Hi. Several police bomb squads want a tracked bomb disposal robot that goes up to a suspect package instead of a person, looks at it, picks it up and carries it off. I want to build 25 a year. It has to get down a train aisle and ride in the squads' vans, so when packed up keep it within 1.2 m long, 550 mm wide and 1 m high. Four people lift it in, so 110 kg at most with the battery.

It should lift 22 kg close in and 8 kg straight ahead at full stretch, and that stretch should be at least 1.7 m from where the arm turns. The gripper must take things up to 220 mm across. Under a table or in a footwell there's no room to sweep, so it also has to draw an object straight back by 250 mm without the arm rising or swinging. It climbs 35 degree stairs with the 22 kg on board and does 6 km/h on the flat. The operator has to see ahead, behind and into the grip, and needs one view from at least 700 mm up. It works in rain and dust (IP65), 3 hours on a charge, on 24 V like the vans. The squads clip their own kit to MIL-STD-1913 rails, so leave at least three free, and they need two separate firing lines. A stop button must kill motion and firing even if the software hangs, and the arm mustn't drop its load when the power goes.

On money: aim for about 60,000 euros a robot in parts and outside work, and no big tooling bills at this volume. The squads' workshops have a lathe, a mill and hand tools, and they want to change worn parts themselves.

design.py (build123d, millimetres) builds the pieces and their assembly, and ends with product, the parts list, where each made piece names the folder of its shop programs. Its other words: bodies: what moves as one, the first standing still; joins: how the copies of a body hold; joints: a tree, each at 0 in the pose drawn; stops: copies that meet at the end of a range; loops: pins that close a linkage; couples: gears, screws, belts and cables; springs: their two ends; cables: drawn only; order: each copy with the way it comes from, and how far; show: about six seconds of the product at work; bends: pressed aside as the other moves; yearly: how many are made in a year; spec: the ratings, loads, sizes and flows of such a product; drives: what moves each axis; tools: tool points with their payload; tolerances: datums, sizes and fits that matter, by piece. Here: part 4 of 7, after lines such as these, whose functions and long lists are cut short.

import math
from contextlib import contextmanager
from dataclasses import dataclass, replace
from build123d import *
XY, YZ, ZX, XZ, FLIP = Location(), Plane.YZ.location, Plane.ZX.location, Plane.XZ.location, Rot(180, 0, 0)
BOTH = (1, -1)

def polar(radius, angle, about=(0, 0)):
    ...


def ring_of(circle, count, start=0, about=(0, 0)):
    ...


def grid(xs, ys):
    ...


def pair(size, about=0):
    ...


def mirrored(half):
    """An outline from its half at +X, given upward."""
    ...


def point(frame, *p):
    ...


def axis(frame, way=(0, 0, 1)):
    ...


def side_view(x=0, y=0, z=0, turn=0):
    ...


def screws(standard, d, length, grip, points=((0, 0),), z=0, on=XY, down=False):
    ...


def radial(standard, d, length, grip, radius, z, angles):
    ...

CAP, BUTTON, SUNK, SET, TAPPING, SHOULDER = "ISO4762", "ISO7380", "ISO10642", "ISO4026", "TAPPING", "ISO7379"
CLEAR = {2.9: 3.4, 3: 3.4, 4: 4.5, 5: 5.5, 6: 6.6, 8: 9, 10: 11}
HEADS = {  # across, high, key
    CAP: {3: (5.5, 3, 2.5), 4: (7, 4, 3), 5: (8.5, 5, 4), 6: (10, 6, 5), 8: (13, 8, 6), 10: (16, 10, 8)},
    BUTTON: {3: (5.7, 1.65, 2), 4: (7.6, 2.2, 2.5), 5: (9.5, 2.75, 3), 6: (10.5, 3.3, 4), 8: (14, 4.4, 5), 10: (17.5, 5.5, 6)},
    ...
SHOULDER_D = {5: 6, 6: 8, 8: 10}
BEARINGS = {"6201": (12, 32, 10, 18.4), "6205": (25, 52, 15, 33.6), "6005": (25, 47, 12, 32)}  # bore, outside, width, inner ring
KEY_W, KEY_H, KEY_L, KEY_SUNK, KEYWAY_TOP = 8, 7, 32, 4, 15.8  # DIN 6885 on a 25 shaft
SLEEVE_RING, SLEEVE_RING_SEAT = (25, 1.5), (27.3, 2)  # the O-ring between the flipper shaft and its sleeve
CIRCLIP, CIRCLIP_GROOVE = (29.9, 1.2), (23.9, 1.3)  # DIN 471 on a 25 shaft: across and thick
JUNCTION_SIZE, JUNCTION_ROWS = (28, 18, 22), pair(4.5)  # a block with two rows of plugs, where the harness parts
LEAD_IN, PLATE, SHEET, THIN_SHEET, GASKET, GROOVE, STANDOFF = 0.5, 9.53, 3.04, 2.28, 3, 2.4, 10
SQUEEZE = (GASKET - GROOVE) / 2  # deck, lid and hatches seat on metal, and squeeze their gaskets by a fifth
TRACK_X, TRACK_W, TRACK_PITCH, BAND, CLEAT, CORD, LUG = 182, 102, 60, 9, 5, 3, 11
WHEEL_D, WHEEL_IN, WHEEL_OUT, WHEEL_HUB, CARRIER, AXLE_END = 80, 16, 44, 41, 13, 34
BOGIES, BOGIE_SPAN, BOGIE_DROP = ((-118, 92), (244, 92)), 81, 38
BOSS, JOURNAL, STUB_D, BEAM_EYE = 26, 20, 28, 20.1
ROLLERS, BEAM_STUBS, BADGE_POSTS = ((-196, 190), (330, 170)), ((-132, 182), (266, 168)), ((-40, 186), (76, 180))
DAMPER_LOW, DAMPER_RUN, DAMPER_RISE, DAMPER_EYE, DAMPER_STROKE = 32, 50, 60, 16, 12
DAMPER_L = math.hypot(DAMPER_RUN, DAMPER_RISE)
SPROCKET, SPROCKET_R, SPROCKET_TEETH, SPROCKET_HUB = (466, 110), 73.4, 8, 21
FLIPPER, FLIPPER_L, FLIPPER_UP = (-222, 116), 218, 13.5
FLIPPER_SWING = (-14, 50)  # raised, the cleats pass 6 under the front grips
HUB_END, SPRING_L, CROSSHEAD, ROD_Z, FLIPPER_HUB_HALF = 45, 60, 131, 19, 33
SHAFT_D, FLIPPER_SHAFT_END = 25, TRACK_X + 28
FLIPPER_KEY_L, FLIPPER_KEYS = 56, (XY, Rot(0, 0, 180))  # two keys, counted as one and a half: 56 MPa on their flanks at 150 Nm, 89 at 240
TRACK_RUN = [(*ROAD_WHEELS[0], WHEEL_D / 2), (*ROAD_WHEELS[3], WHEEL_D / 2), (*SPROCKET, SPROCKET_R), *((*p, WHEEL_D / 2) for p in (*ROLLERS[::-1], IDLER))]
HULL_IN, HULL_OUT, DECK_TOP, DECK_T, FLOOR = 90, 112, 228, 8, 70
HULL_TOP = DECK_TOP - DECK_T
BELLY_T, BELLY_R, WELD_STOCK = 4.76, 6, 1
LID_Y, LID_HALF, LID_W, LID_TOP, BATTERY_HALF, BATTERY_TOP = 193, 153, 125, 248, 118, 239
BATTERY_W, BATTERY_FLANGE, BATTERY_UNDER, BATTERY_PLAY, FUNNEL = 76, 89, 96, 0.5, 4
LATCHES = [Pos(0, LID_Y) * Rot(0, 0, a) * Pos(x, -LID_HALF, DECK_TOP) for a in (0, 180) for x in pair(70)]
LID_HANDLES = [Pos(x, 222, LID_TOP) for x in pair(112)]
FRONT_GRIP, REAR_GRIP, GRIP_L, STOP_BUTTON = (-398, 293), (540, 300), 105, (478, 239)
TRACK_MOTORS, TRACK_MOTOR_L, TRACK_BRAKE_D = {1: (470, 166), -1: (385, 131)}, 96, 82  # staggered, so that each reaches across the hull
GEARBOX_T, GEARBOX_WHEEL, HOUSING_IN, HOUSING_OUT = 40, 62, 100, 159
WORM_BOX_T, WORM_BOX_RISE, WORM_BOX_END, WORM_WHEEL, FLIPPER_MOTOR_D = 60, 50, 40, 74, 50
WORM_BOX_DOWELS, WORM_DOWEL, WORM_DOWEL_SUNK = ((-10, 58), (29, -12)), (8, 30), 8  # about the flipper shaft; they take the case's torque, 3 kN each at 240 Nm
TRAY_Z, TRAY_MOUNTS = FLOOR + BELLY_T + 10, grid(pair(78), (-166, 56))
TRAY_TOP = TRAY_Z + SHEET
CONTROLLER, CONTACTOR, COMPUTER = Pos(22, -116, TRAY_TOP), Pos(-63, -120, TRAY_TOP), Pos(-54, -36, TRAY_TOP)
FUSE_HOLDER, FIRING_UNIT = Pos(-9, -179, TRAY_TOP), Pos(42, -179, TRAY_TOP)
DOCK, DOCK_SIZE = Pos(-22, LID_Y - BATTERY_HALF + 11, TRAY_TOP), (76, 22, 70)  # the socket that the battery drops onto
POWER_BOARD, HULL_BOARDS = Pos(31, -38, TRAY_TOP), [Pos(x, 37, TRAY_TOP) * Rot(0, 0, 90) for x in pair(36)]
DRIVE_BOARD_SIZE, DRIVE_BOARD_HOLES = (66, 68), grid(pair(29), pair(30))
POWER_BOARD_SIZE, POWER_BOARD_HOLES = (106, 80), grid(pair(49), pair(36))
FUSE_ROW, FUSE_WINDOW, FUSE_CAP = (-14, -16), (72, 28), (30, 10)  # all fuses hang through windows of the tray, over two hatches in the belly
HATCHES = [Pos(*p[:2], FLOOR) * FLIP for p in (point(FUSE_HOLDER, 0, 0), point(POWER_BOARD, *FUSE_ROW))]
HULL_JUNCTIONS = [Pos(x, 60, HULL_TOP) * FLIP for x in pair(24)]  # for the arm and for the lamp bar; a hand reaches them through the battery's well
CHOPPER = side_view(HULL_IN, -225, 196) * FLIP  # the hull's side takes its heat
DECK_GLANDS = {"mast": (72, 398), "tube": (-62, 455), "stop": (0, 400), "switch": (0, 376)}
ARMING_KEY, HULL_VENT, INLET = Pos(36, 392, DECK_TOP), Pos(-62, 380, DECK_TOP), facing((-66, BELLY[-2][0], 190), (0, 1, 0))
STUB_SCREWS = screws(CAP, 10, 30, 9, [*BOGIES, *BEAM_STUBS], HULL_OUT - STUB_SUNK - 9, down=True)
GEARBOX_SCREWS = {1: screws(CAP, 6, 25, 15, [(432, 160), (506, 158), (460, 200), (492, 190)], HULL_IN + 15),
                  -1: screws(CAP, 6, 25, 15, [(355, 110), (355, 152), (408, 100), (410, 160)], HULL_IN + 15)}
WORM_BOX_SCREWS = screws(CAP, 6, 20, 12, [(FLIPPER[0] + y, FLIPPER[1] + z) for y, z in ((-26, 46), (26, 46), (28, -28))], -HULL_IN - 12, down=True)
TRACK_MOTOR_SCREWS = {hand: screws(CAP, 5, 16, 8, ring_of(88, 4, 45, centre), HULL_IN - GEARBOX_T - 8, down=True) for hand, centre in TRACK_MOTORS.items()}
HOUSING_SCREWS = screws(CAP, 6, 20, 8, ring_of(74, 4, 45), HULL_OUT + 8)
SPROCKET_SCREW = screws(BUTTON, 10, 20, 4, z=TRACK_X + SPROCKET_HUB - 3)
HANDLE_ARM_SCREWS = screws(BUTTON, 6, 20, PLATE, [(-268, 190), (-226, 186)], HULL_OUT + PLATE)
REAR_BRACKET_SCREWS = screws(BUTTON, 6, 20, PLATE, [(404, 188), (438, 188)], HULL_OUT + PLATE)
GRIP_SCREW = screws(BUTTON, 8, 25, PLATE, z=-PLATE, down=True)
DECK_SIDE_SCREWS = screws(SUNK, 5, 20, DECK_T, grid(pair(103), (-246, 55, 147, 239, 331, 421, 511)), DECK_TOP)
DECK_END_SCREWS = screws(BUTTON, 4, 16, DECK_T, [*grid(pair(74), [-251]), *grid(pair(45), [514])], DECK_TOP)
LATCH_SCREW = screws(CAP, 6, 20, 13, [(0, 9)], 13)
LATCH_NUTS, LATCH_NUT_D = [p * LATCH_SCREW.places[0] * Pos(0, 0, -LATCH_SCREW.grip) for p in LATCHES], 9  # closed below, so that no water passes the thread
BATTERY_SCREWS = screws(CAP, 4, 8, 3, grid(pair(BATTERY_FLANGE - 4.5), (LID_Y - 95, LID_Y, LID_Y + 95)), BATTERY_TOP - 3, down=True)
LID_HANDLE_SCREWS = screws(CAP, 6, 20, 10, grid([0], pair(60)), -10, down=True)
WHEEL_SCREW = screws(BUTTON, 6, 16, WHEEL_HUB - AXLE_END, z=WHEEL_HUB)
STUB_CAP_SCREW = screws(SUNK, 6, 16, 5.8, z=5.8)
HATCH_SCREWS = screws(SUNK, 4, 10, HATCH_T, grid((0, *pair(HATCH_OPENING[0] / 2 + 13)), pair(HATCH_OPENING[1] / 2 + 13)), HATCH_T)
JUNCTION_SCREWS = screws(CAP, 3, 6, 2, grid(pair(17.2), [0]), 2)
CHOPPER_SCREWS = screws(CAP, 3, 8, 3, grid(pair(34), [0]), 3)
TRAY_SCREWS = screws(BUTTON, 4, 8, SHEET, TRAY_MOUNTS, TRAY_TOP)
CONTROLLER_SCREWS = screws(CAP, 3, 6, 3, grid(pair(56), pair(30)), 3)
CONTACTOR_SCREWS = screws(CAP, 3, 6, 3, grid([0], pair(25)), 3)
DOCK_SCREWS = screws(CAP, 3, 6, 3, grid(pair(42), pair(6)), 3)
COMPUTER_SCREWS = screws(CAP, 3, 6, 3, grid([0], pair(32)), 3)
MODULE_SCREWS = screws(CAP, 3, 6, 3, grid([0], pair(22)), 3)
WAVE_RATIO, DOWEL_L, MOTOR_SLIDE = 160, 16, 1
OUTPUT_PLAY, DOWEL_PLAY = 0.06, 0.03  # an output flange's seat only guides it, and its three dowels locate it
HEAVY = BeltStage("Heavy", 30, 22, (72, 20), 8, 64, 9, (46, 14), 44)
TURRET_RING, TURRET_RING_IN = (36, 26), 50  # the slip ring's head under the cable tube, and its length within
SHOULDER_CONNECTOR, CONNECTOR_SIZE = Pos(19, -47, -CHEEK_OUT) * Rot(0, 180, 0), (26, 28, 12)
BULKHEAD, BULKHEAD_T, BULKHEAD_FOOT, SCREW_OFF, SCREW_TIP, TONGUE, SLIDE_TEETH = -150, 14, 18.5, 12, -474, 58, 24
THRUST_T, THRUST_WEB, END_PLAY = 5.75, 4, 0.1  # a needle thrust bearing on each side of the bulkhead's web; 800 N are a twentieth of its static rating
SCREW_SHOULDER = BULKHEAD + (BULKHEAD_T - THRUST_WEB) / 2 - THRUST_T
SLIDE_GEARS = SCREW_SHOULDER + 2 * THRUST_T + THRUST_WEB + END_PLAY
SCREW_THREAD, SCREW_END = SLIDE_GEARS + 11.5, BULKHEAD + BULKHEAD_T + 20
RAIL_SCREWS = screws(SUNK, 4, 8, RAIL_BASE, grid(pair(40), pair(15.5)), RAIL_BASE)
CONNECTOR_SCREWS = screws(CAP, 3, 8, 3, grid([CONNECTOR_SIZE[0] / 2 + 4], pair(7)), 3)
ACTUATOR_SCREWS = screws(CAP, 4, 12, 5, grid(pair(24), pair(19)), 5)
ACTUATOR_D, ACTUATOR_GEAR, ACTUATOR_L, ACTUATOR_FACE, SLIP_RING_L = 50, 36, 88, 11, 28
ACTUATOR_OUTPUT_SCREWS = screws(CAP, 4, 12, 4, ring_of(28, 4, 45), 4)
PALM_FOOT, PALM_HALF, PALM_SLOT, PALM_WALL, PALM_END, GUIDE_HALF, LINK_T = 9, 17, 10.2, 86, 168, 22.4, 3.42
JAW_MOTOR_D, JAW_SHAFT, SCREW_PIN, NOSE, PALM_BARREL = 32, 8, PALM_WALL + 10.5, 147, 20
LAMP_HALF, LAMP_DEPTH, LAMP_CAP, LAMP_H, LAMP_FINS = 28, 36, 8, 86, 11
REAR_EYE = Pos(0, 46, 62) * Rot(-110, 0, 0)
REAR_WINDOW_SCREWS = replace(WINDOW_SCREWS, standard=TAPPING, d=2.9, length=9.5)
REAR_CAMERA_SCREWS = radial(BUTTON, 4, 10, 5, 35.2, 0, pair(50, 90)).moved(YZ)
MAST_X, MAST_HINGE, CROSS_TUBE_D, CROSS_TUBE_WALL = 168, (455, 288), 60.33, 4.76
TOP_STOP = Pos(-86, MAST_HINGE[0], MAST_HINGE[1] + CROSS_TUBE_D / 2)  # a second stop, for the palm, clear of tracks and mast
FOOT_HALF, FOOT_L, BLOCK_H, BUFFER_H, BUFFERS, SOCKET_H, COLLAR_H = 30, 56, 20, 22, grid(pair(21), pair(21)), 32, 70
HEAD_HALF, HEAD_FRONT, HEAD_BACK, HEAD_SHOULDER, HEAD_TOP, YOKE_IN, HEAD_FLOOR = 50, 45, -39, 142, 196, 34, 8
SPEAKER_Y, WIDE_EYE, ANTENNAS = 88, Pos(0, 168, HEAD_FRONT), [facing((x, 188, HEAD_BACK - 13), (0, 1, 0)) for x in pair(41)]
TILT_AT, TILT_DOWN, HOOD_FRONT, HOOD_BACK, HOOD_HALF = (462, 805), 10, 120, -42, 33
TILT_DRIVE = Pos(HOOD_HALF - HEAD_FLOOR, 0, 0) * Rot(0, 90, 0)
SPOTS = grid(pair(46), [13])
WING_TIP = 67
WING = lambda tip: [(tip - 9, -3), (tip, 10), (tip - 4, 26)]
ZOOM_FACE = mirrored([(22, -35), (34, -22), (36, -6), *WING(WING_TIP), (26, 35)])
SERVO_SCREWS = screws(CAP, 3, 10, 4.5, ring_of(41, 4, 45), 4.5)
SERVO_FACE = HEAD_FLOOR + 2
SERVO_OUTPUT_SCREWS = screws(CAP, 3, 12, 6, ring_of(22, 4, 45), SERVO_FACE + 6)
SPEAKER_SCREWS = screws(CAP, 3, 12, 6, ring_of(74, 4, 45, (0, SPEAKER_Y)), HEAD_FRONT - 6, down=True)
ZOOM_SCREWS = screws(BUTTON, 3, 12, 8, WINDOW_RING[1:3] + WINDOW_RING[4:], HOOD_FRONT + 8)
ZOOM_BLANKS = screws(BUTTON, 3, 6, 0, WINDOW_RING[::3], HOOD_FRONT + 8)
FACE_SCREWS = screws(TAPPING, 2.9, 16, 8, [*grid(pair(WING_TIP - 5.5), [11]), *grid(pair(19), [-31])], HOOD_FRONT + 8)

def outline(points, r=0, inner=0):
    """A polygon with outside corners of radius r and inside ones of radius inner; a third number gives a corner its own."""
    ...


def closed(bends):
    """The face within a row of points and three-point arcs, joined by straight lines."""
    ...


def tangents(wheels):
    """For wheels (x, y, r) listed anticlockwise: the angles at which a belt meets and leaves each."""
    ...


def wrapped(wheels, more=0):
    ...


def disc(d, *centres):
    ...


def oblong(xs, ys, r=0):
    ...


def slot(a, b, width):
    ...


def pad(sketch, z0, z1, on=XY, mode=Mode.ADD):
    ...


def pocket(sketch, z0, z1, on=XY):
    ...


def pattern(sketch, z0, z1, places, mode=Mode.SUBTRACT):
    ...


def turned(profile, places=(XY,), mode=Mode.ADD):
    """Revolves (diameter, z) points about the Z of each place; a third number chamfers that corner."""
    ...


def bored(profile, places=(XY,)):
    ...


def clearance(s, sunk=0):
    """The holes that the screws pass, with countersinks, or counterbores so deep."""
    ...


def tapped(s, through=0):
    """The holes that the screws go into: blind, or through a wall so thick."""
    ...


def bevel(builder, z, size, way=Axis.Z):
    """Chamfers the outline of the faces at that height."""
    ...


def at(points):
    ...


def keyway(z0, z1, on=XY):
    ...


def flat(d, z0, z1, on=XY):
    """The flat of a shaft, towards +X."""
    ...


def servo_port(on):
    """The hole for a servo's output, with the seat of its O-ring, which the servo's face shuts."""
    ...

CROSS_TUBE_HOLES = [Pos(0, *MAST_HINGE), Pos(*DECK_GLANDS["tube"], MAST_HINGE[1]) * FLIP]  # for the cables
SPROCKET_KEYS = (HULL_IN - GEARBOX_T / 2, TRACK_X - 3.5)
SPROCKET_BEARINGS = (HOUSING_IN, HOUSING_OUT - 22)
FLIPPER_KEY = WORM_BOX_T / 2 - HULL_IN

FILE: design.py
def make_zoom_hood():
    section = mirrored([(22, -35), (HOOD_HALF, -23), (HOOD_HALF, 27), (25, 35)])
    wing = lambda hand, tip, z: outline([(hand * x, y) for x, y in ((25, -6), *WING(tip), (25, 35))]).moved(Pos(0, 0, z))
    with BuildPart() as hood:
        pad(outline(section), HOOD_BACK, HOOD_FRONT)
        for hand in BOTH:
            loft([wing(hand, WING_TIP, HOOD_FRONT), wing(hand, WING_TIP, HOOD_FRONT - 22), wing(hand, 38, 46)], ruled=True)
            pattern(outline([(hand * x, z) for x, z in ((61, 108), (70, 108), (70, 50), (35, 50), (61, 98))]), -1.2, 1.2, [Pos(0, y) * XZ for y in (4, 11, 18, 24)])  # cooling slots
            pattern(oblong((hand * (HOOD_HALF - 2.5), hand * (HOOD_HALF + 1)), pair(1)), HOOD_BACK + 8, 20, at(grid([0], (20, 24, 28))))
            pocket(oblong((hand * 20, hand * 46), (9, 17)), HOOD_FRONT - 18, HOOD_FRONT)
        pocket(outline(mirrored([(23, -27.5), (29, -21), (29, 22), (22, 31)])), 28, HOOD_FRONT)
        pocket(oblong((-HOOD_HALF + 11, HOOD_HALF - HEAD_FLOOR), (-27, 28)), HOOD_BACK + 4, 28)
        pocket(disc(23, *SPOTS), HOOD_FRONT - 18, HOOD_FRONT)
        servo_port(TILT_DRIVE)
        pocket(disc(6.2), -HOOD_HALF, 9 - HOOD_HALF, YZ)  # blind, so that no water passes the pin
        tapped(FACE_SCREWS)
    return hood.part


def make_zoom_face():
    with BuildPart() as face:
        pad(outline(ZOOM_FACE, 6, 4.2), HOOD_FRONT, HOOD_FRONT + 8)
        bevel(face, HOOD_FRONT + 8, 1)
        bored([(44, HOOD_FRONT), (44, HOOD_FRONT + 4), (50.2, HOOD_FRONT + 4), (50.2, HOOD_FRONT + 8)])
        bored([(22.5, HOOD_FRONT), (22.5, HOOD_FRONT + 5), (25, HOOD_FRONT + 5), (25, HOOD_FRONT + 8)], at(SPOTS))
        clearance(ZOOM_SCREWS)
        tapped(ZOOM_BLANKS, 8)
        clearance(FACE_SCREWS)
    return face.part


def make_zoom_window():
    with BuildPart() as window:
        pad(disc(50), 0, 3)
    return window.part


# ---- Bought parts


def revolved(profile):
    with BuildPart() as part:
        turned(profile)
    return part.part


def make_ring(bore, outside, width):
    return revolved([(bore, 0), (outside, 0), (outside, width), (bore, width)])


def make_pin(d, length):
    return revolved([(0, 0), (d, 0, d / 10), (d, length, d / 10), (0, length)])

def make_pull_dowel(d, length=DOWEL_L):
    return revolved([(0, 6), (d - 2, 6), (d - 2, 0), (d, 0, 0.3), (d, length, 0.6), (0, length)])


def make_o_ring(bore, cord):
    with BuildPart() as ring:
        Torus((bore + cord) / 2, cord / 2)
    return ring.part


def make_circlip():  # without its lugs
    with BuildPart() as clip:
        add(make_ring(CIRCLIP_GROOVE[0], *CIRCLIP))
        pocket(oblong((0, SHAFT_D), pair(1.5)), 0, CIRCLIP[1])
    return clip.part


def make_grommet(hole, length, cables):
    """Slit to each hole, so that it goes round cables that have their plugs on; its seat squeezes the slits shut."""
    with BuildPart() as grommet:
        pad(disc(hole + 0.4), 0, length)
        for d, (x, y) in cables:
            pocket(disc(d, (x, y)) + slot((x, y), polar(hole, math.degrees(math.atan2(y, x))), 0.1), 0, length)
    return grommet.part


def hexagon(across):
    return outline(ring_of(across / math.cos(math.pi / 6), 6))


def make_screw(standard, d, length, shoulder=0):
    across, high, key = HEADS[standard][d]
    tip = [(0, -length), (0.6, -length), (d, 0.8 * d - length)] if standard == TAPPING else [(0, -length), (d, -length, 0.12 * d)]
    if standard == SUNK:
        head, top = [(d, -high), (across, 0)], 0
    elif standard == SET:
        head, top = [(d, 0)], 0
    elif standard == SHOULDER:
        head, top = [(d, -shoulder), (SHOULDER_D[d] - 0.02, -shoulder), (SHOULDER_D[d] - 0.02, 0), (across, 0), (across, high, 0.4)], high
    elif standard == CAP:
        head, top = [(d, 0), (across, 0), (across, high, d / 10)], high
    else:
        head, top = [(d, 0), (across, 0), (across, 0.15 * high), (0.85 * across, 0.5 * high), (0.45 * across, high)], high
    with BuildPart() as screw:
        turned([*tip, *head, (0, top)])
        pocket(hexagon(key), top - 0.45 * d, top)
    return screw.part


def make_inner_ring(size):
    bore, _, width, split = BEARINGS[size]
    return make_ring(bore, split, width)


def make_outer_ring(size):
    _, outside, width, split = BEARINGS[size]
    return revolved([(split + 0.1, 0), (outside, 0, 0.3), (outside, width, 0.3), (split + 0.1, width)])


def make_key(length=KEY_L):
    with BuildPart() as key:
        pad(slot(*grid([0], pair((length - KEY_W) / 2)), KEY_W), SHAFT_D / 2 - KEY_SUNK, SHAFT_D / 2 - KEY_SUNK + KEY_H, YZ)
    return key.part


def coils(d, z0, z1, count, deep):
    step = (z1 - z0) / count
    return [(d - less, z0 + step * (k + part)) for k in range(count) for less, part in ((0, 0), (0, 0.35), (2 * deep, 0.4), (2 * deep, 0.6), (0, 0.65))] + [(d, z1)]


def make_track_spring():
    return revolved([(17, 0), *coils(25, 0, SPRING_L, 9, 3), (17, SPRING_L)])


def make_mast_spring():
    return revolved([(0, 8), (6, 8), (6, 0), *coils(29, 0, BUFFER_H, 5, 1), (6, BUFFER_H), (6, BUFFER_H - 8), (0, BUFFER_H - 8)])


def make_damper_body():
    with BuildPart() as body:
        pad(disc(14), 0.1 - DAMPER_EYE / 2, DAMPER_EYE / 2 - 0.1)
        turned([(0, 5), (8, 5), (8, 10), (14, 10, 1), (14, 56, 1), (0, 56)], [YZ])
        bored([(10, 40 - DAMPER_STROKE / 2), (10, 46 + DAMPER_STROKE / 2), (6.1, 46 + DAMPER_STROKE / 2), (6.1, 56)], [YZ])
        pocket(disc(8.05), -DAMPER_EYE, DAMPER_EYE)
    return body.part


def make_damper_rod():
    with BuildPart() as rod:
        pad(disc(14, (DAMPER_L, 0)), 0.1 - DAMPER_EYE / 2, DAMPER_EYE / 2 - 0.1)
        turned([(0, 40), (9.9, 40), (9.9, 46), (6, 46), (6, DAMPER_L - 5), (0, DAMPER_L - 5)], [YZ])
        pocket(disc(8.05, (DAMPER_L, 0)), -DAMPER_EYE, DAMPER_EYE)
    return rod.part


def make_reducer_case(drive):
    flange_top, back = drive.seat + drive.case_screws.grip, drive.pilot - 1
    with BuildPart() as case:
        turned([(drive.output + 10, 7), (drive.output + 10, 3), (drive.pilot, 3, 0.5), (drive.pilot, drive.seat), (drive.flange, drive.seat), (drive.flange, flange_top, 0.5), (back, flange_top), (back, drive.length, 1),
                (drive.stage.shaft + 0.1, drive.length), (drive.stage.shaft + 0.1, drive.length - 7), (drive.output + 0.1, drive.length - 7), (drive.output + 0.1, 14.05),
                (drive.output + 8.1, 14.05), (drive.output + 8.1, 8.95), (drive.output + 0.1, 8.95), (drive.output + 0.1, 7)])
        clearance(replace(drive.case_screws, grip=drive.case_screws.grip - 0.5))
        tapped(drive.encoder_screws, 6)
    return case.part


def make_flexspline(drive):
    bore, rim = drive.stage.bore, drive.length - 7.5
    with BuildPart() as cup:
        turned([(bore + 6, 0), (drive.output, 0, 0.5), (drive.output, 9), (drive.output + 8, 9), (drive.output + 8, 14), (drive.output, 14), (drive.output, rim), (drive.output - 2, rim), (drive.output - 2, 14), (bore, 14), (bore, 6), (bore + 6, 6)])
        tapped(drive.output_screws, 13)
        pocket(disc(drive.dowel + DOWEL_PLAY, *drive.dowels), 0, DOWEL_L / 2 + 1)  # sold with pilot holes, and drawn as reamed
    return cup.part


def make_wave_generator(drive):
    stage, back = drive.stage, drive.length - 7.05
    with BuildPart() as generator:
        turned([(stage.bore, 14.1), (stage.shaft, 14.1), (stage.shaft, back - 10), (drive.output - 2.2, back - 10), (drive.output - 2.2, back), (stage.shaft, back), (stage.shaft, stage.top, 0.3), (stage.bore, stage.top)])
        flat(stage.shaft, stage.z, stage.top)
    return generator.part


def belt_slot():
    return slot(*grid(pair(MOTOR_SLIDE), [0]), CLEAR[3])


def make_joint_motor(drive):
    reach = drive.motor_holes + 4
    with BuildPart() as motor:
        pad(disc(drive.motor_d), drive.seat - 8, drive.ledge)
        pad(oblong(pair(reach), pair(reach), 4), drive.ledge, drive.ledge + 3)
        bored([(0.6 * drive.motor_d + 0.6, drive.seat - 0.05), (0.6 * drive.motor_d + 0.6, drive.ledge - 3.95), (drive.stage.motor_shaft + 0.1, drive.ledge - 3.95), (drive.stage.motor_shaft + 0.1, drive.ledge + 3)])
        pattern(belt_slot(), drive.ledge, drive.ledge + 3, at(grid(pair(drive.motor_holes), pair(drive.motor_holes))))
    return motor.part


def make_joint_rotor(drive):
    stage, end = drive.stage, drive.stage.top + drive.stage.brake[1] - 1.5
    with BuildPart() as rotor:
        turned([(0, drive.seat), (0.6 * drive.motor_d, drive.seat), (0.6 * drive.motor_d, drive.ledge - 4), (stage.motor_shaft, drive.ledge - 4), (stage.motor_shaft, end, 0.3), (0, end)])
        flat(stage.motor_shaft, stage.z, end)
    return rotor.part


def pulley_screw(stage, k):
    bore, (d, length) = (stage.shaft, stage.motor_shaft)[k], ((4, 8), (3, 3))[k]
    return radial(SET, d, length, 0, bore / 2 - 0.5 + length, stage.z + 1.5 + stage.width / 2, [0])


def make_pulley(stage, k):
    """Its bore has the shaft's flat. Only the motor's pulley has flanges, so that the belt slips onto the large one."""
    r, bore = stage.radius(k), (stage.shaft, stage.motor_shaft)[k]
    with BuildPart() as pulley:
        pad(disc(2 * r), stage.z, stage.top)
        pocket(disc(1.8, *ring_of(2 * r - 0.6, stage.teeth[k])), stage.z, stage.top)
        if k:
            pattern(disc(2 * r + 3), 0, 1, [Pos(0, 0, z) for z in (stage.z, stage.top - 1)], Mode.ADD)
        pocket(disc(bore) - oblong((bore / 2 - 0.5, bore), pair(bore)), stage.z, stage.top)
        pocket(disc(pulley_screw(stage, k).d, (0, pulley_screw(stage, k).places[0].position.Z)), 0, r + 1, YZ)
    return pulley.part


def belt_wheels(drive):
    return [(0, 0, drive.stage.radius(0)), (drive.centres, 0, drive.stage.radius(1))]


def make_belt(drive):
    with BuildPart() as belt:
        pad(wrapped(belt_wheels(drive), 1.3), 0, drive.stage.width)
        pocket(wrapped(belt_wheels(drive)), 0, drive.stage.width)
    return belt.part


def make_brake(drive):
    (d, high), z, feet = drive.stage.brake, drive.stage.top + 1, grid([drive.motor_holes], pair(drive.motor_holes))
    with BuildPart() as brake:
        pad(wrapped([(0, 0, d / 2), *((*p, 3.5) for p in feet)], 0.3), z, z + 3)
        pad(disc(d), z, z + high)
        pad(disc(7, *feet), drive.ledge + 3, z)
        bored([(drive.stage.motor_shaft + 2, z), (drive.stage.motor_shaft + 2, z + 1.9), (d - 7, z + 1.9), (d - 7, z + 5.1), (drive.stage.motor_shaft + 2, z + 5.1), (drive.stage.motor_shaft + 2, z + high)])
        pattern(belt_slot(), drive.ledge, z + 3, at(feet))
    return brake.part


def make_brake_disc(stage):
    with BuildPart() as plate:
        pad(disc(stage.brake[0] - 8), stage.top + 3, stage.top + 6)
        pocket(disc(stage.motor_shaft), stage.top + 3, stage.top + 6)
        pad(oblong((stage.motor_shaft / 2 - 0.5, stage.motor_shaft), pair(3)), stage.top + 3, stage.top + 6)
    return plate.part


def make_encoder_head(drive):
    stage = drive.stage
    with BuildPart() as head:
        pad(oblong(pair(4, 0.5 - stage.encoder_post), pair(stage.encoder_post / 4 + 4), 2), drive.length, drive.length + 3)
        pocket(disc(2 * stage.radius(0) + 4), drive.length, drive.length + 3)
        pad(oblong(pair(2.5, -stage.encoder_post), pair(4)), drive.length, stage.top + 4)
        pad(oblong((-stage.encoder_post, -stage.bore / 2 - 5.5), pair(4)), stage.top + 1, stage.top + 4)
        clearance(drive.encoder_screws)
    return head.part


def gearbox_input(hand):
    return round(2 * math.dist(SPROCKET, TRACK_MOTORS[hand]) - GEARBOX_WHEEL - 1.5)


def make_track_gearbox(hand):
    inner, wheel, first = HULL_IN - GEARBOX_T, GEARBOX_WHEEL + 0.6, gearbox_input(hand) + 0.6
    with BuildPart() as case:
        pad(wrapped([(*SPROCKET, 34), (*TRACK_MOTORS[hand], max(50, first / 2 + 2.5))]), inner, HULL_IN)
        bored([(40.1, inner), (40.1, inner + 9.95), (wheel, inner + 9.95), (wheel, HULL_IN - 9.95), (40.1, HULL_IN - 9.95), (40.1, HULL_IN)], at([SPROCKET]))
        bored([(13, inner), (13, inner + 11.95), (first, inner + 11.95), (first, inner + 24.05)], at([TRACK_MOTORS[hand]]))
        tapped(GEARBOX_SCREWS[hand], 12)
        tapped(TRACK_MOTOR_SCREWS[hand], 10)
    return case.part


def make_output_hub(width, wheel, keys=(XY,)):
    with BuildPart() as hub:
        turned([(SHAFT_D + 0.02, 0.5), (40, 0.5), (40, 10), (wheel, 10), (wheel, width - 10), (40, width - 10), (40, width - 0.5), (SHAFT_D + 0.02, width - 0.5)])
        for side in keys:
            keyway(0, width, side)
    return hub.part


def make_track_motor():
    """Z runs from the gearbox's face across the hull: flange, flat motor, then brake and encoder under one cap."""
    with BuildPart() as motor:
        turned([(12.1, 0), (99, 0), (99, 8), (90, 8), (90, 56, 1), (TRACK_BRAKE_D, 56), (TRACK_BRAKE_D, TRACK_MOTOR_L, 2), (0, TRACK_MOTOR_L), (0, 42.05), (54.6, 42.05), (54.6, 5.95), (12.1, 5.95)])
        pocket(disc(12, *ring_of(88, 4, 45)), 8, TRACK_MOTOR_L)
        pocket(disc(CLEAR[5], *ring_of(88, 4, 45)), 0, 8)
    return motor.part


def make_track_rotor():
    with BuildPart() as rotor:
        turned([(0, -23), (12, -23), (12, 6), (54, 6), (54, 42), (0, 42)])
        flat(12, -23, -10)
    return rotor.part


def make_track_gearbox_input(hand):
    with BuildPart() as pinion:
        add(make_ring(12, gearbox_input(hand), 12))
        pad(oblong((5.5, 7), pair(3)), 0, 12)
    return pinion.part


def make_flipper_gearmotor():
    motor, top, room = Pos(0, WORM_BOX_RISE, WORM_BOX_T / 2) * YZ, WORM_BOX_RISE + FLIPPER_MOTOR_D / 2, WORM_WHEEL + 0.6
    with BuildPart() as case:
        pad(outline([(-WORM_BOX_END, -WORM_BOX_END, WORM_BOX_END - 1), (WORM_BOX_END, -WORM_BOX_END), (WORM_BOX_END, top), (-WORM_BOX_END, top)], 6), 0, WORM_BOX_T)
        turned([(0, WORM_BOX_END), (FLIPPER_MOTOR_D, WORM_BOX_END), (FLIPPER_MOTOR_D, 150), (44, 150), (44, 172, 2), (0, 172)], [motor])
        bored([(40.1, 0), (40.1, 9.95), (room, 9.95), (room, WORM_BOX_T - 9.95), (40.1, WORM_BOX_T - 9.95), (40.1, WORM_BOX_T)])
        tapped(WORM_BOX_SCREWS.moved(Pos(-FLIPPER[0], -FLIPPER[1], HULL_IN)), 9.5)
        pocket(disc(WORM_DOWEL[0] + 0.02, *WORM_BOX_DOWELS), 0, WORM_DOWEL_SUNK + 1)
    return case.part


def make_actuator_case():
    with BuildPart() as case:
        turned([(0, -ACTUATOR_L), (42, -ACTUATOR_L, 1), (42, -ACTUATOR_GEAR), (ACTUATOR_D, -ACTUATOR_GEAR, 0.5), (ACTUATOR_D, 0), (0, 0)])
        pad(oblong(pair(29), pair(24), 5), 0, 5)
        bored([(13, -ACTUATOR_L), (13, -20.05), (42, -20.05), (42, -9.95), (38.1, -9.95), (38.1, 5)])
        clearance(replace(ACTUATOR_SCREWS, grip=4.5))
    return case.part


def make_actuator_output():
    with BuildPart() as output:
        turned([(12.5, -20), (41.9, -20), (41.9, -10), (38, -10), (38, ACTUATOR_FACE, 0.5), (12.5, ACTUATOR_FACE)])
        tapped(ACTUATOR_OUTPUT_SCREWS.moved(Pos(0, 0, ACTUATOR_FACE)), 10)
    return output.part


def make_servo_case():
    with BuildPart() as case:
        turned([(13, -34), (47, -34, 1), (47, 0), (30.1, 0), (30.1, -7.95), (34, -7.95), (34, -14.05), (13, -14.05)])
        tapped(SERVO_SCREWS, 7)
    return case.part


def make_servo_output():
    with BuildPart() as output:
        turned([(12.5, -14), (33.9, -14), (33.9, -8), (30, -8), (30, SERVO_FACE, 0.3), (12.5, SERVO_FACE)])
        tapped(SERVO_OUTPUT_SCREWS, 8)
    return output.part


def make_gearmotor(d, length, shaft, fixings):
    with BuildPart() as case:
        turned([(0, -length), (d - 1, -length, 1), (d - 1, -0.45 * length), (d, -0.45 * length), (d, 0), (shaft + 0.1, 0), (shaft + 0.1, -6.95), (10, -6.95), (10, -12.05), (0, -12.05)])
        tapped(fixings, 6)
    return case.part


def make_gearmotor_shaft(length):
    with BuildPart() as shaft:
        turned([(0, -12), (9.9, -12), (9.9, -7), (6, -7), (6, length, 0.3), (0, length)])
        flat(6, length - 10, length)
    return shaft.part


def make_jaw_gearmotor_shaft():
    with BuildPart() as shaft:
        turned([(0, -12), (9.9, -12), (9.9, -7), (JAW_SHAFT - 0.02, -7), (JAW_SHAFT - 0.02, 15, 0.3), (0, 15)])
        pocket(disc(3, (0, SCREW_PIN - PALM_WALL)), -JAW_SHAFT, JAW_SHAFT, YZ)
    return shaft.part


def make_lock_nut():
    with BuildPart() as nut:
        pad(hexagon(8), 0, 4.7)
        turned([(0, 4.7), (7.5, 4.7), (7.5, 6.2, 0.5), (0, 6.2)])
        pocket(disc(5), 0, 6.2)
    return nut.part


def make_lead_screw():
    end = SCREW_THREAD
    with BuildPart() as screw:
        turned([(0, SCREW_TIP), (10, SCREW_TIP, 1), (10, SCREW_SHOULDER), (5.97, SCREW_SHOULDER), (5.97, SLIDE_GEARS), (6, SLIDE_GEARS), (6, end), (5, end), (5, SCREW_END, 0.4), (0, SCREW_END)])
        flat(6, end - 9, end - 0.3)
    return screw.part


def make_jaw_screw():
    heel, socket = PALM_WALL + 6.2, PALM_WALL + 15.3  # the heel bears on the palm's wall when the jaws are pushed shut from outside
    with BuildPart() as screw:
        turned([(0, socket), (JAW_SHAFT, socket), (JAW_SHAFT, heel), (12, heel, 0.3), (12, socket + 2), (10, socket + 2), (10, NOSE - THRUST_T), (5.97, NOSE - THRUST_T), (5.97, NOSE + 6, 0.3), (0, NOSE + 6)])
        pocket(disc(3, (0, SCREW_PIN)), -7, 7, YZ)
    return screw.part


def make_battery():
    mouth = lambda more, z: oblong(pair(DOCK_SIZE[0] / 2 + more), pair(DOCK_SIZE[1] / 2 + more)).moved(DOCK * Pos(0, 0, z - TRAY_TOP))
    with BuildPart() as battery:
        pad(oblong(pair(BATTERY_W), pair(BATTERY_HALF, LID_Y), 10), BATTERY_UNDER, BATTERY_TOP)
        bevel(battery, BATTERY_UNDER, 2 * FUNNEL)
        pad(oblong(pair(BATTERY_FLANGE), pair(BATTERY_HALF, LID_Y), 10), BATTERY_TOP - BATTERY_SCREWS.grip, BATTERY_TOP)
        clearance(BATTERY_SCREWS)
        loft([mouth(1 + FUNNEL, BATTERY_UNDER), mouth(1, BATTERY_UNDER + 3 * FUNNEL), mouth(1, TRAY_TOP + DOCK_SIZE[2])], ruled=True, mode=Mode.SUBTRACT)
    return battery.part


def make_battery_socket():
    with BuildPart() as socket:
        add(make_module((94, 22), DOCK_SIZE, DOCK_SIZE[2], DOCK_SCREWS))
        bevel(socket, DOCK_SIZE[2], 2.5)
    return socket.part


def make_blind_nut():
    d = LATCH_NUT_D + 0.04
    return revolved([(0, -DECK_T - 3), (13, -DECK_T - 3, 0.5), (13, -DECK_T), (d, -DECK_T), (d, 0, 0.3), (6, 0), (6, -DECK_T - 1), (0, -DECK_T - 1)])


def make_vent():
    with BuildPart() as vent:
        turned([(0, 0), (7, 0), (7, -6), (12, -6), (12, 0), (15, 0), (15, 6, 1), (0, 6)])
        pad(hexagon(16), 0, 3)
    return vent.part


def make_blanking_plug():
    with BuildPart() as plug:
        turned([(0, -5), (12, -5), (12, 0), (18, 0), (18, 3, 0.8), (0, 3)])
        pocket(hexagon(6), -1, 3)
    return plug.part


def make_inlet():
    return revolved([(0, -16), (16, -16), (16, 0), (24, 0), (24, 3, 0.5), (16, 3), (16, 14), (12, 14), (12, 5), (0, 5)])


def make_arming_switch():
    return revolved([(0, -24), (16, -24), (16, 0), (21, 0), (21, 22, 1), (0, 22)])


def make_arming_key():
    with BuildPart() as key:
        pad(oblong(pair(10), (22, 38), 4), -3, 3, XZ)
    return key.part


def make_top_stop():
    return revolved([(0, -20), (16, -20), (16, 0), (26, 0), (26, 12, 1), (0, 12)])


def make_top_stop_knob():
    return revolved([(0, 12), (16, 12), (16, 20), (40, 20), (40, 30, 4), (0, 30)])


def make_lid_handle():
    with BuildPart() as handle:
        pad(closed([[(-70, 0)], [(-50, 0)], [(-50, 24), (0, 34), (50, 24)], [(50, 0)], [(70, 0)], [(70, 34), (0, 47), (-70, 34)]]), -12, 12, YZ)
        chamfer([e for f in handle.faces().filter_by(Axis.X) for e in f.edges() if e.center().Z > 1], 2)
        tapped(LID_HANDLE_SCREWS, 12)
    return handle.part


def make_module(foot, case, high, fixings):
    """A cased electronic unit on a foot plate."""
    with BuildPart() as module:
        pad(oblong(pair(foot[0] / 2), pair(foot[1] / 2), 3), 0, 3)
        pad(oblong(pair(case[0] / 2), pair(case[1] / 2), 3), 3, high)
        clearance(fixings)
    return module.part


def make_fuse_holder():
    with BuildPart() as holder:
        add(make_module((36, 52), (36, 36), 24, MODULE_SCREWS))
        pad(oblong(pair(FUSE_CAP[0] / 2), pair(FUSE_CAP[0] / 2), 3), -FUSE_CAP[1], 0)
    return holder.part


def make_junction_block():
    """Each row has a wide plug for power and signals, and a narrow, screened one."""
    length, width, high = JUNCTION_SIZE
    with BuildPart() as block:
        pad(oblong(pair(length / 2 + 6), pair(width / 2), 3), 0, JUNCTION_SCREWS.grip)
        pad(oblong(pair(length / 2), pair(width / 2), 1), 0, high - 10)
        for span in ((-13.5, 5), (7.5, 13.5)):
            pattern(oblong(span, pair(3.7), 1), high - 10, high, at(grid([0], JUNCTION_ROWS)), Mode.ADD)
        clearance(JUNCTION_SCREWS)
    return block.part


def make_shoulder_connector():
    width, length, high = CONNECTOR_SIZE
    with BuildPart() as connector:
        pad(oblong((-width / 2, width / 2 + 8), pair(length / 2), 2), 0, CONNECTOR_SCREWS.grip)
        pad(oblong(pair(width / 2), (-length / 2, 3), 2), 0, high)
        for span in ((-12, -6), (-5.5, 12)):
            pad(oblong(span, (3, length / 2)), CONNECTOR_SCREWS.grip + 0.5, high - 0.5)  # its two plugs
        clearance(CONNECTOR_SCREWS)
    return connector.part


def make_turret_slip_ring():
    """Z runs down from the cable tube's end; the small barrel below is the half that stands still with the hull."""
    d, high = TURRET_RING
    return revolved([(0, -TURRET_RING_IN), (HEAVY.bore - 3.5, -TURRET_RING_IN, 0.5), (HEAVY.bore - 3.5, -12.5), (HEAVY.bore - 3.1, -12), (HEAVY.bore - 3.1, 0), (HEAVY.bore, 0), (HEAVY.bore, 1.5),
                     (d, 1.5), (d, high, 1), (HEAVY.bore, high), (HEAVY.bore, high + 3), (0, high + 3)])


def make_standoff():
    with BuildPart() as standoff:
        pad(hexagon(5.5), 0, STANDOFF)
        pad(disc(3), -5, 0)
        pocket(disc(3), 3, STANDOFF)
    return standoff.part


def make_tray_mount():
    return revolved([(0, -4.5), (4, -4.5), (4, 0), (15, 0), (15, 10), (4, 10), (4, 3.5), (0, 3.5)])


def make_socket():
    with BuildPart() as socket:
        pad(oblong(pair(12), pair(12), 3), 0, 2.5)
        turned([(0, -5), (12, -5), (12, 0), (16, 0), (16, 14), (12, 14), (12, 5), (0, 5)])
        pad(disc(4, *grid(pair(9), pair(9))), 2.5, 3.5)
    return socket.part


def make_socket_cap():
    with BuildPart() as cap:
        turned([(16, 6), (22, 6), (22, 12), (25, 12), (25, 19, 1.5), (0, 19), (0, 14), (16, 14)])
        pad(disc(12, (15, 0)) - disc(8, (15, 0)), 7, 9)  # its tether
    return cap.part


def make_terminal():
    return revolved([(0, -7), (4, -7), (4, 0), (11, 0), (11, 5), (8, 5), (8, 8), (11, 8), (11, 20, 1), (4, 20), (4, 10), (0, 10)])


def make_terminal_nut():
    with BuildPart() as nut:
        pad(hexagon(7), 0, 3.2)
        pocket(disc(4), 0, 3.2)
    return nut.part


def make_gland():
    with BuildPart() as gland:
        turned([(6.5, -8), (12, -8), (12, 5.5), (16.7, 5.5), (16.7, 16), (12, 22), (6.5, 22)])
        pad(hexagon(15), 0, 3.5)
        pocket(disc(6.5), 0, 3.5)
    return gland.part


def make_stop_button():
    return revolved([(0, -PLATE - 18), (16, -PLATE - 18), (16, 0), (26, 0), (26, 6, 1), (0, 6)])


def make_stop_knob():
    return revolved([(0, 6), (10, 6), (10, 11), (18, 11), (18, 17, 2), (0, 17)])


def make_main_switch_knob():
    return revolved([(0, 6), (14, 6), (14, 8, 0.5), (0, 8)])


def make_camera():
    return revolved([(0, -24), (24, -24), (24, -2), (28, -2), (28, 0), (21, 0), (21, 2, 0.5), (14, 2), (12, 1), (0, 1.5)])


def make_jaw_camera():
    return revolved([(0, -5), (8, -5), (8, 0), (14, 0), (14, 20, 1), (9, 20), (8, 19), (0, 19)])


def make_zoom_camera():
    with BuildPart() as camera:
        pad(outline(mirrored([(22, -27), (26, -22), (26, 22), (22, 27)])), 36, HOOD_FRONT)
        turned([(0, HOOD_FRONT), (42, HOOD_FRONT), (42, HOOD_FRONT + 3), (34, HOOD_FRONT + 3), (28, HOOD_FRONT + 1), (0, HOOD_FRONT + 2)])
        tapped(ZOOM_SCREWS, 6)
    return camera.part


def make_spot_light():
    return revolved([(0, -12), (22, -12), (22, 5), (24.9, 5), (24.9, 7.5), (20, 7.5), (8, 4), (0, 5)])


def make_led_module():
    with BuildPart() as module:
        pad(oblong(pair(19.8), pair(LAMP_H / 2 - 0.1)), -21, 0)
        bored([(36, 0), (8, -14)], at(grid([0], pair(19))))
        pocket(disc(9) - disc(4.5), -3, 0)  # round the screw between its reflectors
    return module.part


def make_speaker():
    with BuildPart() as speaker:
        revolve(closed([[(0, -22)], [(30, -22)], [(30, 0)], [(47, 0)], [(47, 4)], [(44, 4), (32, 12), (18, 16)], [(17, 15), (9, 17.5), (0, 18)]]).moved(XZ), Axis.Z)
        tapped(SPEAKER_SCREWS.moved(Pos(0, -SPEAKER_Y, -HEAD_FRONT)), 7)
    return speaker.part


def make_antenna():
    return revolved([(0, -8), (8, -8), (8, 0), (14, 0), (14, 30), (11, 40), (9, 140), (12, 150), (12, 166, 2), (0, 166)])


# ---- The assembly plan: each copy's place and body, in the order in which it is fitted

PLACES, BODIES, JOINS, STEPS = {}, {"hull": []}, [], [[]]
JOINTS, STOPS, LOOPS, COUPLES, SPRINGS, BENDS, DRIVES = [], [], [], [], [], [], []
UP, DOWN, LEFT, RIGHT, FRONT, REAR = (0, 0, 1), (0, 0, -1), (1, 0, 0), (-1, 0, 0), (0, -1, 0), (0, 1, 0)
ALONG, AGAINST = (1, 0, 0), (-1, 0, 0)
SCREW_NAMES = {CAP: "Cap screw", BUTTON: "Button screw", SUNK: "Countersunk screw", SET: "Set screw", TAPPING: "Tapping screw", SHOULDER: "Shoulder screw"}
SCREW_KINDS = {}


def copy_of(piece, place, body):
    PLACES.setdefault(piece, []).append(place)
    name = f"{piece}-{len(PLACES[piece])}"
    BODIES.setdefault(body, []).append(name)
    return name


def step(names, way=None, travel=100, **how):
    STEPS[-1].append({"put": list(names), **({"from": way, "travel": travel} if way and STEPS[-1] and not how else {}), **how})


def put(piece, place, body, way=UP, press=None, **how):
    """Fits one copy; way is where it comes from, in its own frame."""
    name = copy_of(piece, place, body)
    step([name], axis(place, way), **how)
    if press:
        JOINS.append([name, press, "press"])
    return name


def put_unit(way, *parts):
    """Fits the parts (piece, place, body) of one bought unit."""
    names = [copy_of(*part) for part in parts]
    step(names, way)
    return names


def fasten(s, frame, body, **how):
    size = f"{SHOULDER_D[s.d]}x{s.grip:g}" if s.standard == SHOULDER else f"{'' if s.standard == TAPPING else 'M'}{s.d:g}x{s.length:g}"
    piece, ways = f"{SCREW_NAMES[s.standard]} {size}", {}
    SCREW_KINDS[piece] = (s, size)
    for place in s.moved(frame).places:
        ways.setdefault(tuple(round(v, 6) for v in axis(place)), []).append(copy_of(piece, place, body))
    for way, names in ways.items():
        step(names, way, s.length + 15, **how)
    return [name for names in ways.values() for name in names]


@contextmanager
def aside(group, way=None, **how):
    """What is fitted within is built on the bench, and then goes in as one."""
    STEPS.append([])
    yield
    steps = STEPS.pop()
    STEPS[-1].append({"group": group, "steps": steps})
    step(["@" + group], way, **how)


def hinge(name, on, moves, frame, way=UP, **more):
    JOINTS.append({"name": name, "type": "hinge", "on": on, "moves": moves, "at": point(frame, 0, 0, 0), "axis": axis(frame, way), **more})


def driven(joint, by, rated, peak, speed, brake=True):
    DRIVES.append({"joint": joint, "by": list(by), "rated": rated, "peak": peak, "speed": speed, "brake": brake})


def bearing(size, place, outer_body, inner_body, seat_in=None, shaft=None, way=UP):
    outer, inner = put_unit(axis(place, way), (f"Bearing {size} outer", place, outer_body), (f"Bearing {size} inner", place, inner_body))
    JOINS.extend([a, b, "press"] for a, b in ((outer, seat_in), (inner, shaft)) if b)
    return outer, inner


def outward(hand, x, y, z):
    return side_view(hand * x, y, z) * Rot(90 - 90 * hand, 0, 0)


def fit_board(piece, holes, frame, body):
    step([copy_of("Standoff", frame * p, body) for p in at(holes)], axis(frame))
    put(piece, frame * Pos(0, 0, STANDOFF), body)
    fasten(screws(BUTTON, 3, 6, 1.6, holes, STANDOFF + 1.6), frame, body)


def fit_socket(place, body):
    put("Accessory socket", place, body)
    put("Socket cap", place, body)


def fit_junction(place, body):
    put("Junction block", place, body)  # drawn with its plugs in
    fasten(JUNCTION_SCREWS, place, body)


def fit_rail(place, body):
    put("Rail", place, body)
    fasten(RAIL_SCREWS, place, body)


def fit_wheel(end, body):
    wheel = put("Wheel", end, body)
    fasten(WHEEL_SCREW, end, body)
    return wheel


def fit_wheels(name, frame, carrier, on):
    """A live axle in two bearings, with its inner wheel. Gives the place of the outer one too, which follows the track."""
    seat_floor = Pos(0, 0, CARRIER - BEARINGS["6201"][2])
    _, inner = bearing("6201", frame * FLIP * seat_floor, on, name, carrier)
    axle = put("Axle", frame, name, press=inner)
    bearing("6201", frame * seat_floor, on, name, carrier, axle)
    inside, outside = sorted((frame, frame * FLIP), key=lambda end: axis(end)[0] * frame.position.X)
    hinge(name, on, name, side_view(*point(frame, 0, 0, 0)))
    return name, [fit_wheel(inside, name)], outside


def cap_stub(frame):
    put("Stub cap", frame * Pos(0, 0, JOURNAL + 0.1), "hull")
    fasten(STUB_CAP_SCREW, frame * Pos(0, 0, JOURNAL + 0.1), "hull")


SIDES = {1: "left", -1: "right"}
FLIPPER_ARM = side_view(0, *FLIPPER, 180 - FLIPPER_UP)


def build_hull():
    belly = put("Belly", XY, "hull")
    for hand, side in SIDES.items():
        JOINS.append([put(f"Hull side {side}", YZ, "hull", (0, 0, hand)), belly, "weld"])  # TIG all round, in a jig; the top is then milled flat and the seats are bored
    for hand in BOTH:
        for stub in (*BOGIES, *BEAM_STUBS):
            put("Stub", outward(hand, TRACK_X, *stub), "hull")
        step([copy_of("Stub washer", p * FLIP, "hull") for p in STUB_SCREWS.handed(hand).moved(YZ).places], (-hand, 0, 0), 30)
        fasten(STUB_SCREWS.handed(hand), YZ, "hull")


def build_flipper_drive():
    parts = [copy_of("Flipper gearmotor", side_view(-HULL_IN, *FLIPPER), "hull"), copy_of("Flipper gearmotor hub", FLIPPER_ARM * Pos(0, 0, -HULL_IN), "flippers")]
    step(parts, path=[[0, 0, 20], [0, 29, 0], [0, 0, 150]])
    with aside("flipper shaft", RIGHT):
        shaft = put("Flipper shaft", FLIPPER_ARM, "flippers")
        for side in FLIPPER_KEYS:
            put("Flipper key", FLIPPER_ARM * Pos(0, 0, FLIPPER_KEY) * side, "flippers", ALONG)
    for hand, side in SIDES.items():
        bearing("6005", outward(hand, HULL_IN + 3, *FLIPPER), "hull", "flippers", f"Hull side {side}-1", shaft)
        put("Flipper seal", outward(hand, HULL_OUT - 7, *FLIPPER), "hull", press=f"Hull side {side}-1")
        put("Flipper sleeve", outward(hand, 0, *FLIPPER), "flippers")
        put("Sleeve O-ring", outward(hand, TRACK_X - FLIPPER_HUB_HALF - SLEEVE_RING_SEAT[1] + SLEEVE_RING[1] / 2, *FLIPPER), "flippers")
    for dowel in WORM_BOX_DOWELS:
        put(f"Pull dowel {WORM_DOWEL[0]}", side_view(-HULL_IN, *FLIPPER) * Pos(*dowel, WORM_DOWEL_SUNK - WORM_DOWEL[1]), "hull", DOWN, "Hull side right-1", travel=40)
    fasten(WORM_BOX_SCREWS, YZ, "hull")  # last, when shaft and dowels have centred the gearmotor
    hinge("flipper", "hull", "flippers", FLIPPER_ARM, range=list(FLIPPER_SWING))
    driven("flipper", parts, 150, 240, 12)  # propped under 8 kg at full reach, the flippers stand still: worm and brake hold those 164 Nm

def build_track_drive(hand):
    side, phase = SIDES[hand], tangents(TRACK_RUN)[2][0]
    sprocket, rotor = f"{side} sprocket", f"{side} track rotor"
    frame = outward(hand, 0, *SPROCKET)
    shaft_at, motor_at = frame * Rot(0, 0, hand * phase), outward(hand, HULL_IN - GEARBOX_T, *TRACK_MOTORS[hand]) * FLIP
    with aside(f"{side} track gearmotor", path=[[0, -24, 0], [0, 0, 160]]):
        _, hub, pinion = put_unit(None, (f"Track gearbox {side}", YZ, "hull"), (f"Track gearbox hub {side}", shaft_at * Pos(0, 0, HULL_IN - GEARBOX_T), sprocket),
                                  (f"Track gearbox input {side}", motor_at * Pos(0, 0, -24), rotor))
        motor = put_unit(axis(motor_at), ("Track motor", motor_at, "hull"), ("Track motor rotor", motor_at, rotor))
        fasten(TRACK_MOTOR_SCREWS[hand].handed(hand), YZ, "hull")
    JOINS.append([motor[1], pinion, "press"])  # the gearbox's own clamping hub grips the shaft
    fasten(GEARBOX_SCREWS[hand].handed(hand), YZ, "hull")
    with aside(f"{side} sprocket shaft", axis(frame)):
        housing = put("Sprocket housing", frame, "hull")
        _, inner = bearing("6205", frame * Pos(0, 0, SPROCKET_BEARINGS[0]), "hull", sprocket, housing, way=DOWN)
        shaft = put("Sprocket shaft", shaft_at, sprocket, press=inner)
        bearing("6205", frame * Pos(0, 0, SPROCKET_BEARINGS[1]), "hull", sprocket, housing, shaft)
        JOINS.append([put("Circlip", shaft_at * Pos(0, 0, SPROCKET_BEARINGS[0] - CIRCLIP[1]), sprocket, DOWN), shaft, "snap"])  # it takes an outward pull on the sprocket into the inner bearing
        put("Sprocket seal", frame * Pos(0, 0, HOUSING_OUT - 6.5), "hull", press=housing)
        put("Seal sleeve", frame, sprocket)
        for z in SPROCKET_KEYS:
            put("Key", shaft_at * Pos(0, 0, z), sprocket, ALONG)
    fasten(HOUSING_SCREWS, frame, "hull")
    wheel = put("Sprocket", shaft_at * Pos(0, 0, TRACK_X), sprocket)
    put("Sprocket washer", frame * Pos(0, 0, TRACK_X + SPROCKET_HUB - 6), sprocket)
    fasten(SPROCKET_SCREW, frame, sprocket)
    hinge(sprocket, "hull", sprocket, side_view(hand * TRACK_X, *SPROCKET))
    hinge(rotor, "hull", rotor, side_view(0, *TRACK_MOTORS[hand]))
    COUPLES.append({"follows": rotor, "drive": sprocket, "ratio": 15, "between": [pinion, hub], "unit": True})
    driven(sprocket, motor, 26, 60, 1500)  # the brake holds 60 Nm; with 22 kg on stairs of 40 degrees, gravity asks 32
    return wheel


def build_electronics():
    step([copy_of("Tray mount", Pos(*p, FLOOR + BELLY_T), "hull") for p in TRAY_MOUNTS], UP)
    put("Tray", XY, "hull")
    fasten(TRAY_SCREWS, XY, "hull")
    for piece, place, fixings in (("Track controller", CONTROLLER, CONTROLLER_SCREWS), ("Contactor", CONTACTOR, CONTACTOR_SCREWS), ("Computer", COMPUTER, COMPUTER_SCREWS),
                                  ("Battery socket", DOCK, DOCK_SCREWS), ("Fuse holder", FUSE_HOLDER, MODULE_SCREWS), ("Firing unit", FIRING_UNIT, MODULE_SCREWS)):
        put(piece, place, "hull")
        fasten(fixings, place, "hull")
    fit_board("Power board", POWER_BOARD_HOLES, POWER_BOARD, "hull")
    for place in HULL_BOARDS:
        fit_board("Drive board", DRIVE_BOARD_HOLES, place, "hull")
    put("Brake chopper", CHOPPER, "hull", path=[[-10, 0, 0], [0, 40, 0], [0, 0, 100]])
    fasten(CHOPPER_SCREWS, CHOPPER, "hull", path=[[-35, 0, 0], [0, 40, 0], [0, 0, 100]])
    for k, place in enumerate(HATCHES, 1):
        with aside(f"hatch {k}", DOWN, travel=30):
            hatch = put("Hatch", place, "hull")
            JOINS.append([put("Hatch gasket", place * Pos(0, 0, -SQUEEZE), "hull", DOWN), hatch, "glue"])
        fasten(HATCH_SCREWS, place, "hull")


def build_deck():
    put("Deck gasket", Pos(0, 0, HULL_TOP - SQUEEZE), "hull")
    with aside("deck", UP):
        deck = put("Deck", XY, "hull")
        for place in LATCH_NUTS:
            put("Blind nut", place, "hull", DOWN, deck)
        for place in HULL_JUNCTIONS:
            fit_junction(place, "hull")
    fasten(DECK_SIDE_SCREWS, XY, "hull")
    fasten(DECK_END_SCREWS, XY, "hull")
    for gland in DECK_GLANDS.values():
        put("Cable gland", Pos(*gland, DECK_TOP), "hull")
    put("Vent", HULL_VENT, "hull")
    put_unit(UP, ("Arming switch", ARMING_KEY, "hull"), ("Arming key", ARMING_KEY, "hull"))
    put("Charging inlet", INLET, "hull")
    put("Socket cap", INLET, "hull")
    JOINS.append([put("Lid gasket", Pos(0, 0, DECK_TOP - SQUEEZE), "hull"), "Deck-1", "glue"])
    plate = {1: YZ * Pos(0, 0, HULL_OUT), -1: YZ * Pos(0, 0, -HULL_OUT - PLATE)}
    with aside("rear frame", UP):
        tube = put("Cross tube", side_view(0, *MAST_HINGE), "hull")
        for hand, side in SIDES.items():
            JOINS.append([put(f"Rear bracket {side}", plate[hand], "hull", (0, 0, hand)), tube, "weld"])  # TIG fillet
        for hole in CROSS_TUBE_HOLES:
            put("Large grommet", hole * Pos(0, 0, CROSS_TUBE_D / 2 - 5.3), "hull", press=tube)
    for hand in BOTH:
        fasten(REAR_BRACKET_SCREWS.handed(hand), YZ, "hull")
        put("Handle arm", plate[hand], "hull", (0, 0, hand))
        fasten(HANDLE_ARM_SCREWS.handed(hand), YZ, "hull")
        for grip in (FRONT_GRIP, REAR_GRIP):
            put("Grip", outward(hand, HULL_OUT + PLATE, *grip), "hull")
            fasten(GRIP_SCREW, outward(hand, HULL_OUT + PLATE, *grip), "hull")
    for hand, piece in zip(BOTH, ("Stop button", "Main switch")):
        button = outward(hand, HULL_OUT + PLATE, *STOP_BUTTON)
        put_unit(axis(button), (piece, button, "hull"), (f"{piece} knob", button, "hull"))
        put(f"{piece} nut", button * Pos(0, 0, -PLATE - 4), "hull", DOWN)
    put_unit(UP, ("Top stop", TOP_STOP, "hull"), ("Top stop knob", TOP_STOP, "hull"))
    saddle = Pos(0, *MAST_HINGE)
    put("Rear camera case", saddle, "hull")
    fasten(REAR_CAMERA_SCREWS, saddle, "hull")
    put("Camera", saddle * REAR_EYE, "hull")
    put("Camera window", saddle * REAR_EYE, "hull")
    fasten(REAR_WINDOW_SCREWS, saddle * REAR_EYE, "hull")


def fit_battery():
    """It goes in when the leads of plinth and lamp bar have been plugged through its well."""
    with aside("battery", UP):
        put("Battery lid", XY, "hull")
        for place in LID_HANDLES:
            put("Lid handle", place, "hull")
            fasten(LID_HANDLE_SCREWS, place, "hull")
        put("Battery", XY, "hull", DOWN)
        fasten(BATTERY_SCREWS, XY, "hull")
    for place in LATCHES:
        put("Latch", place, "hull")
        fasten(LATCH_SCREW, place, "hull")
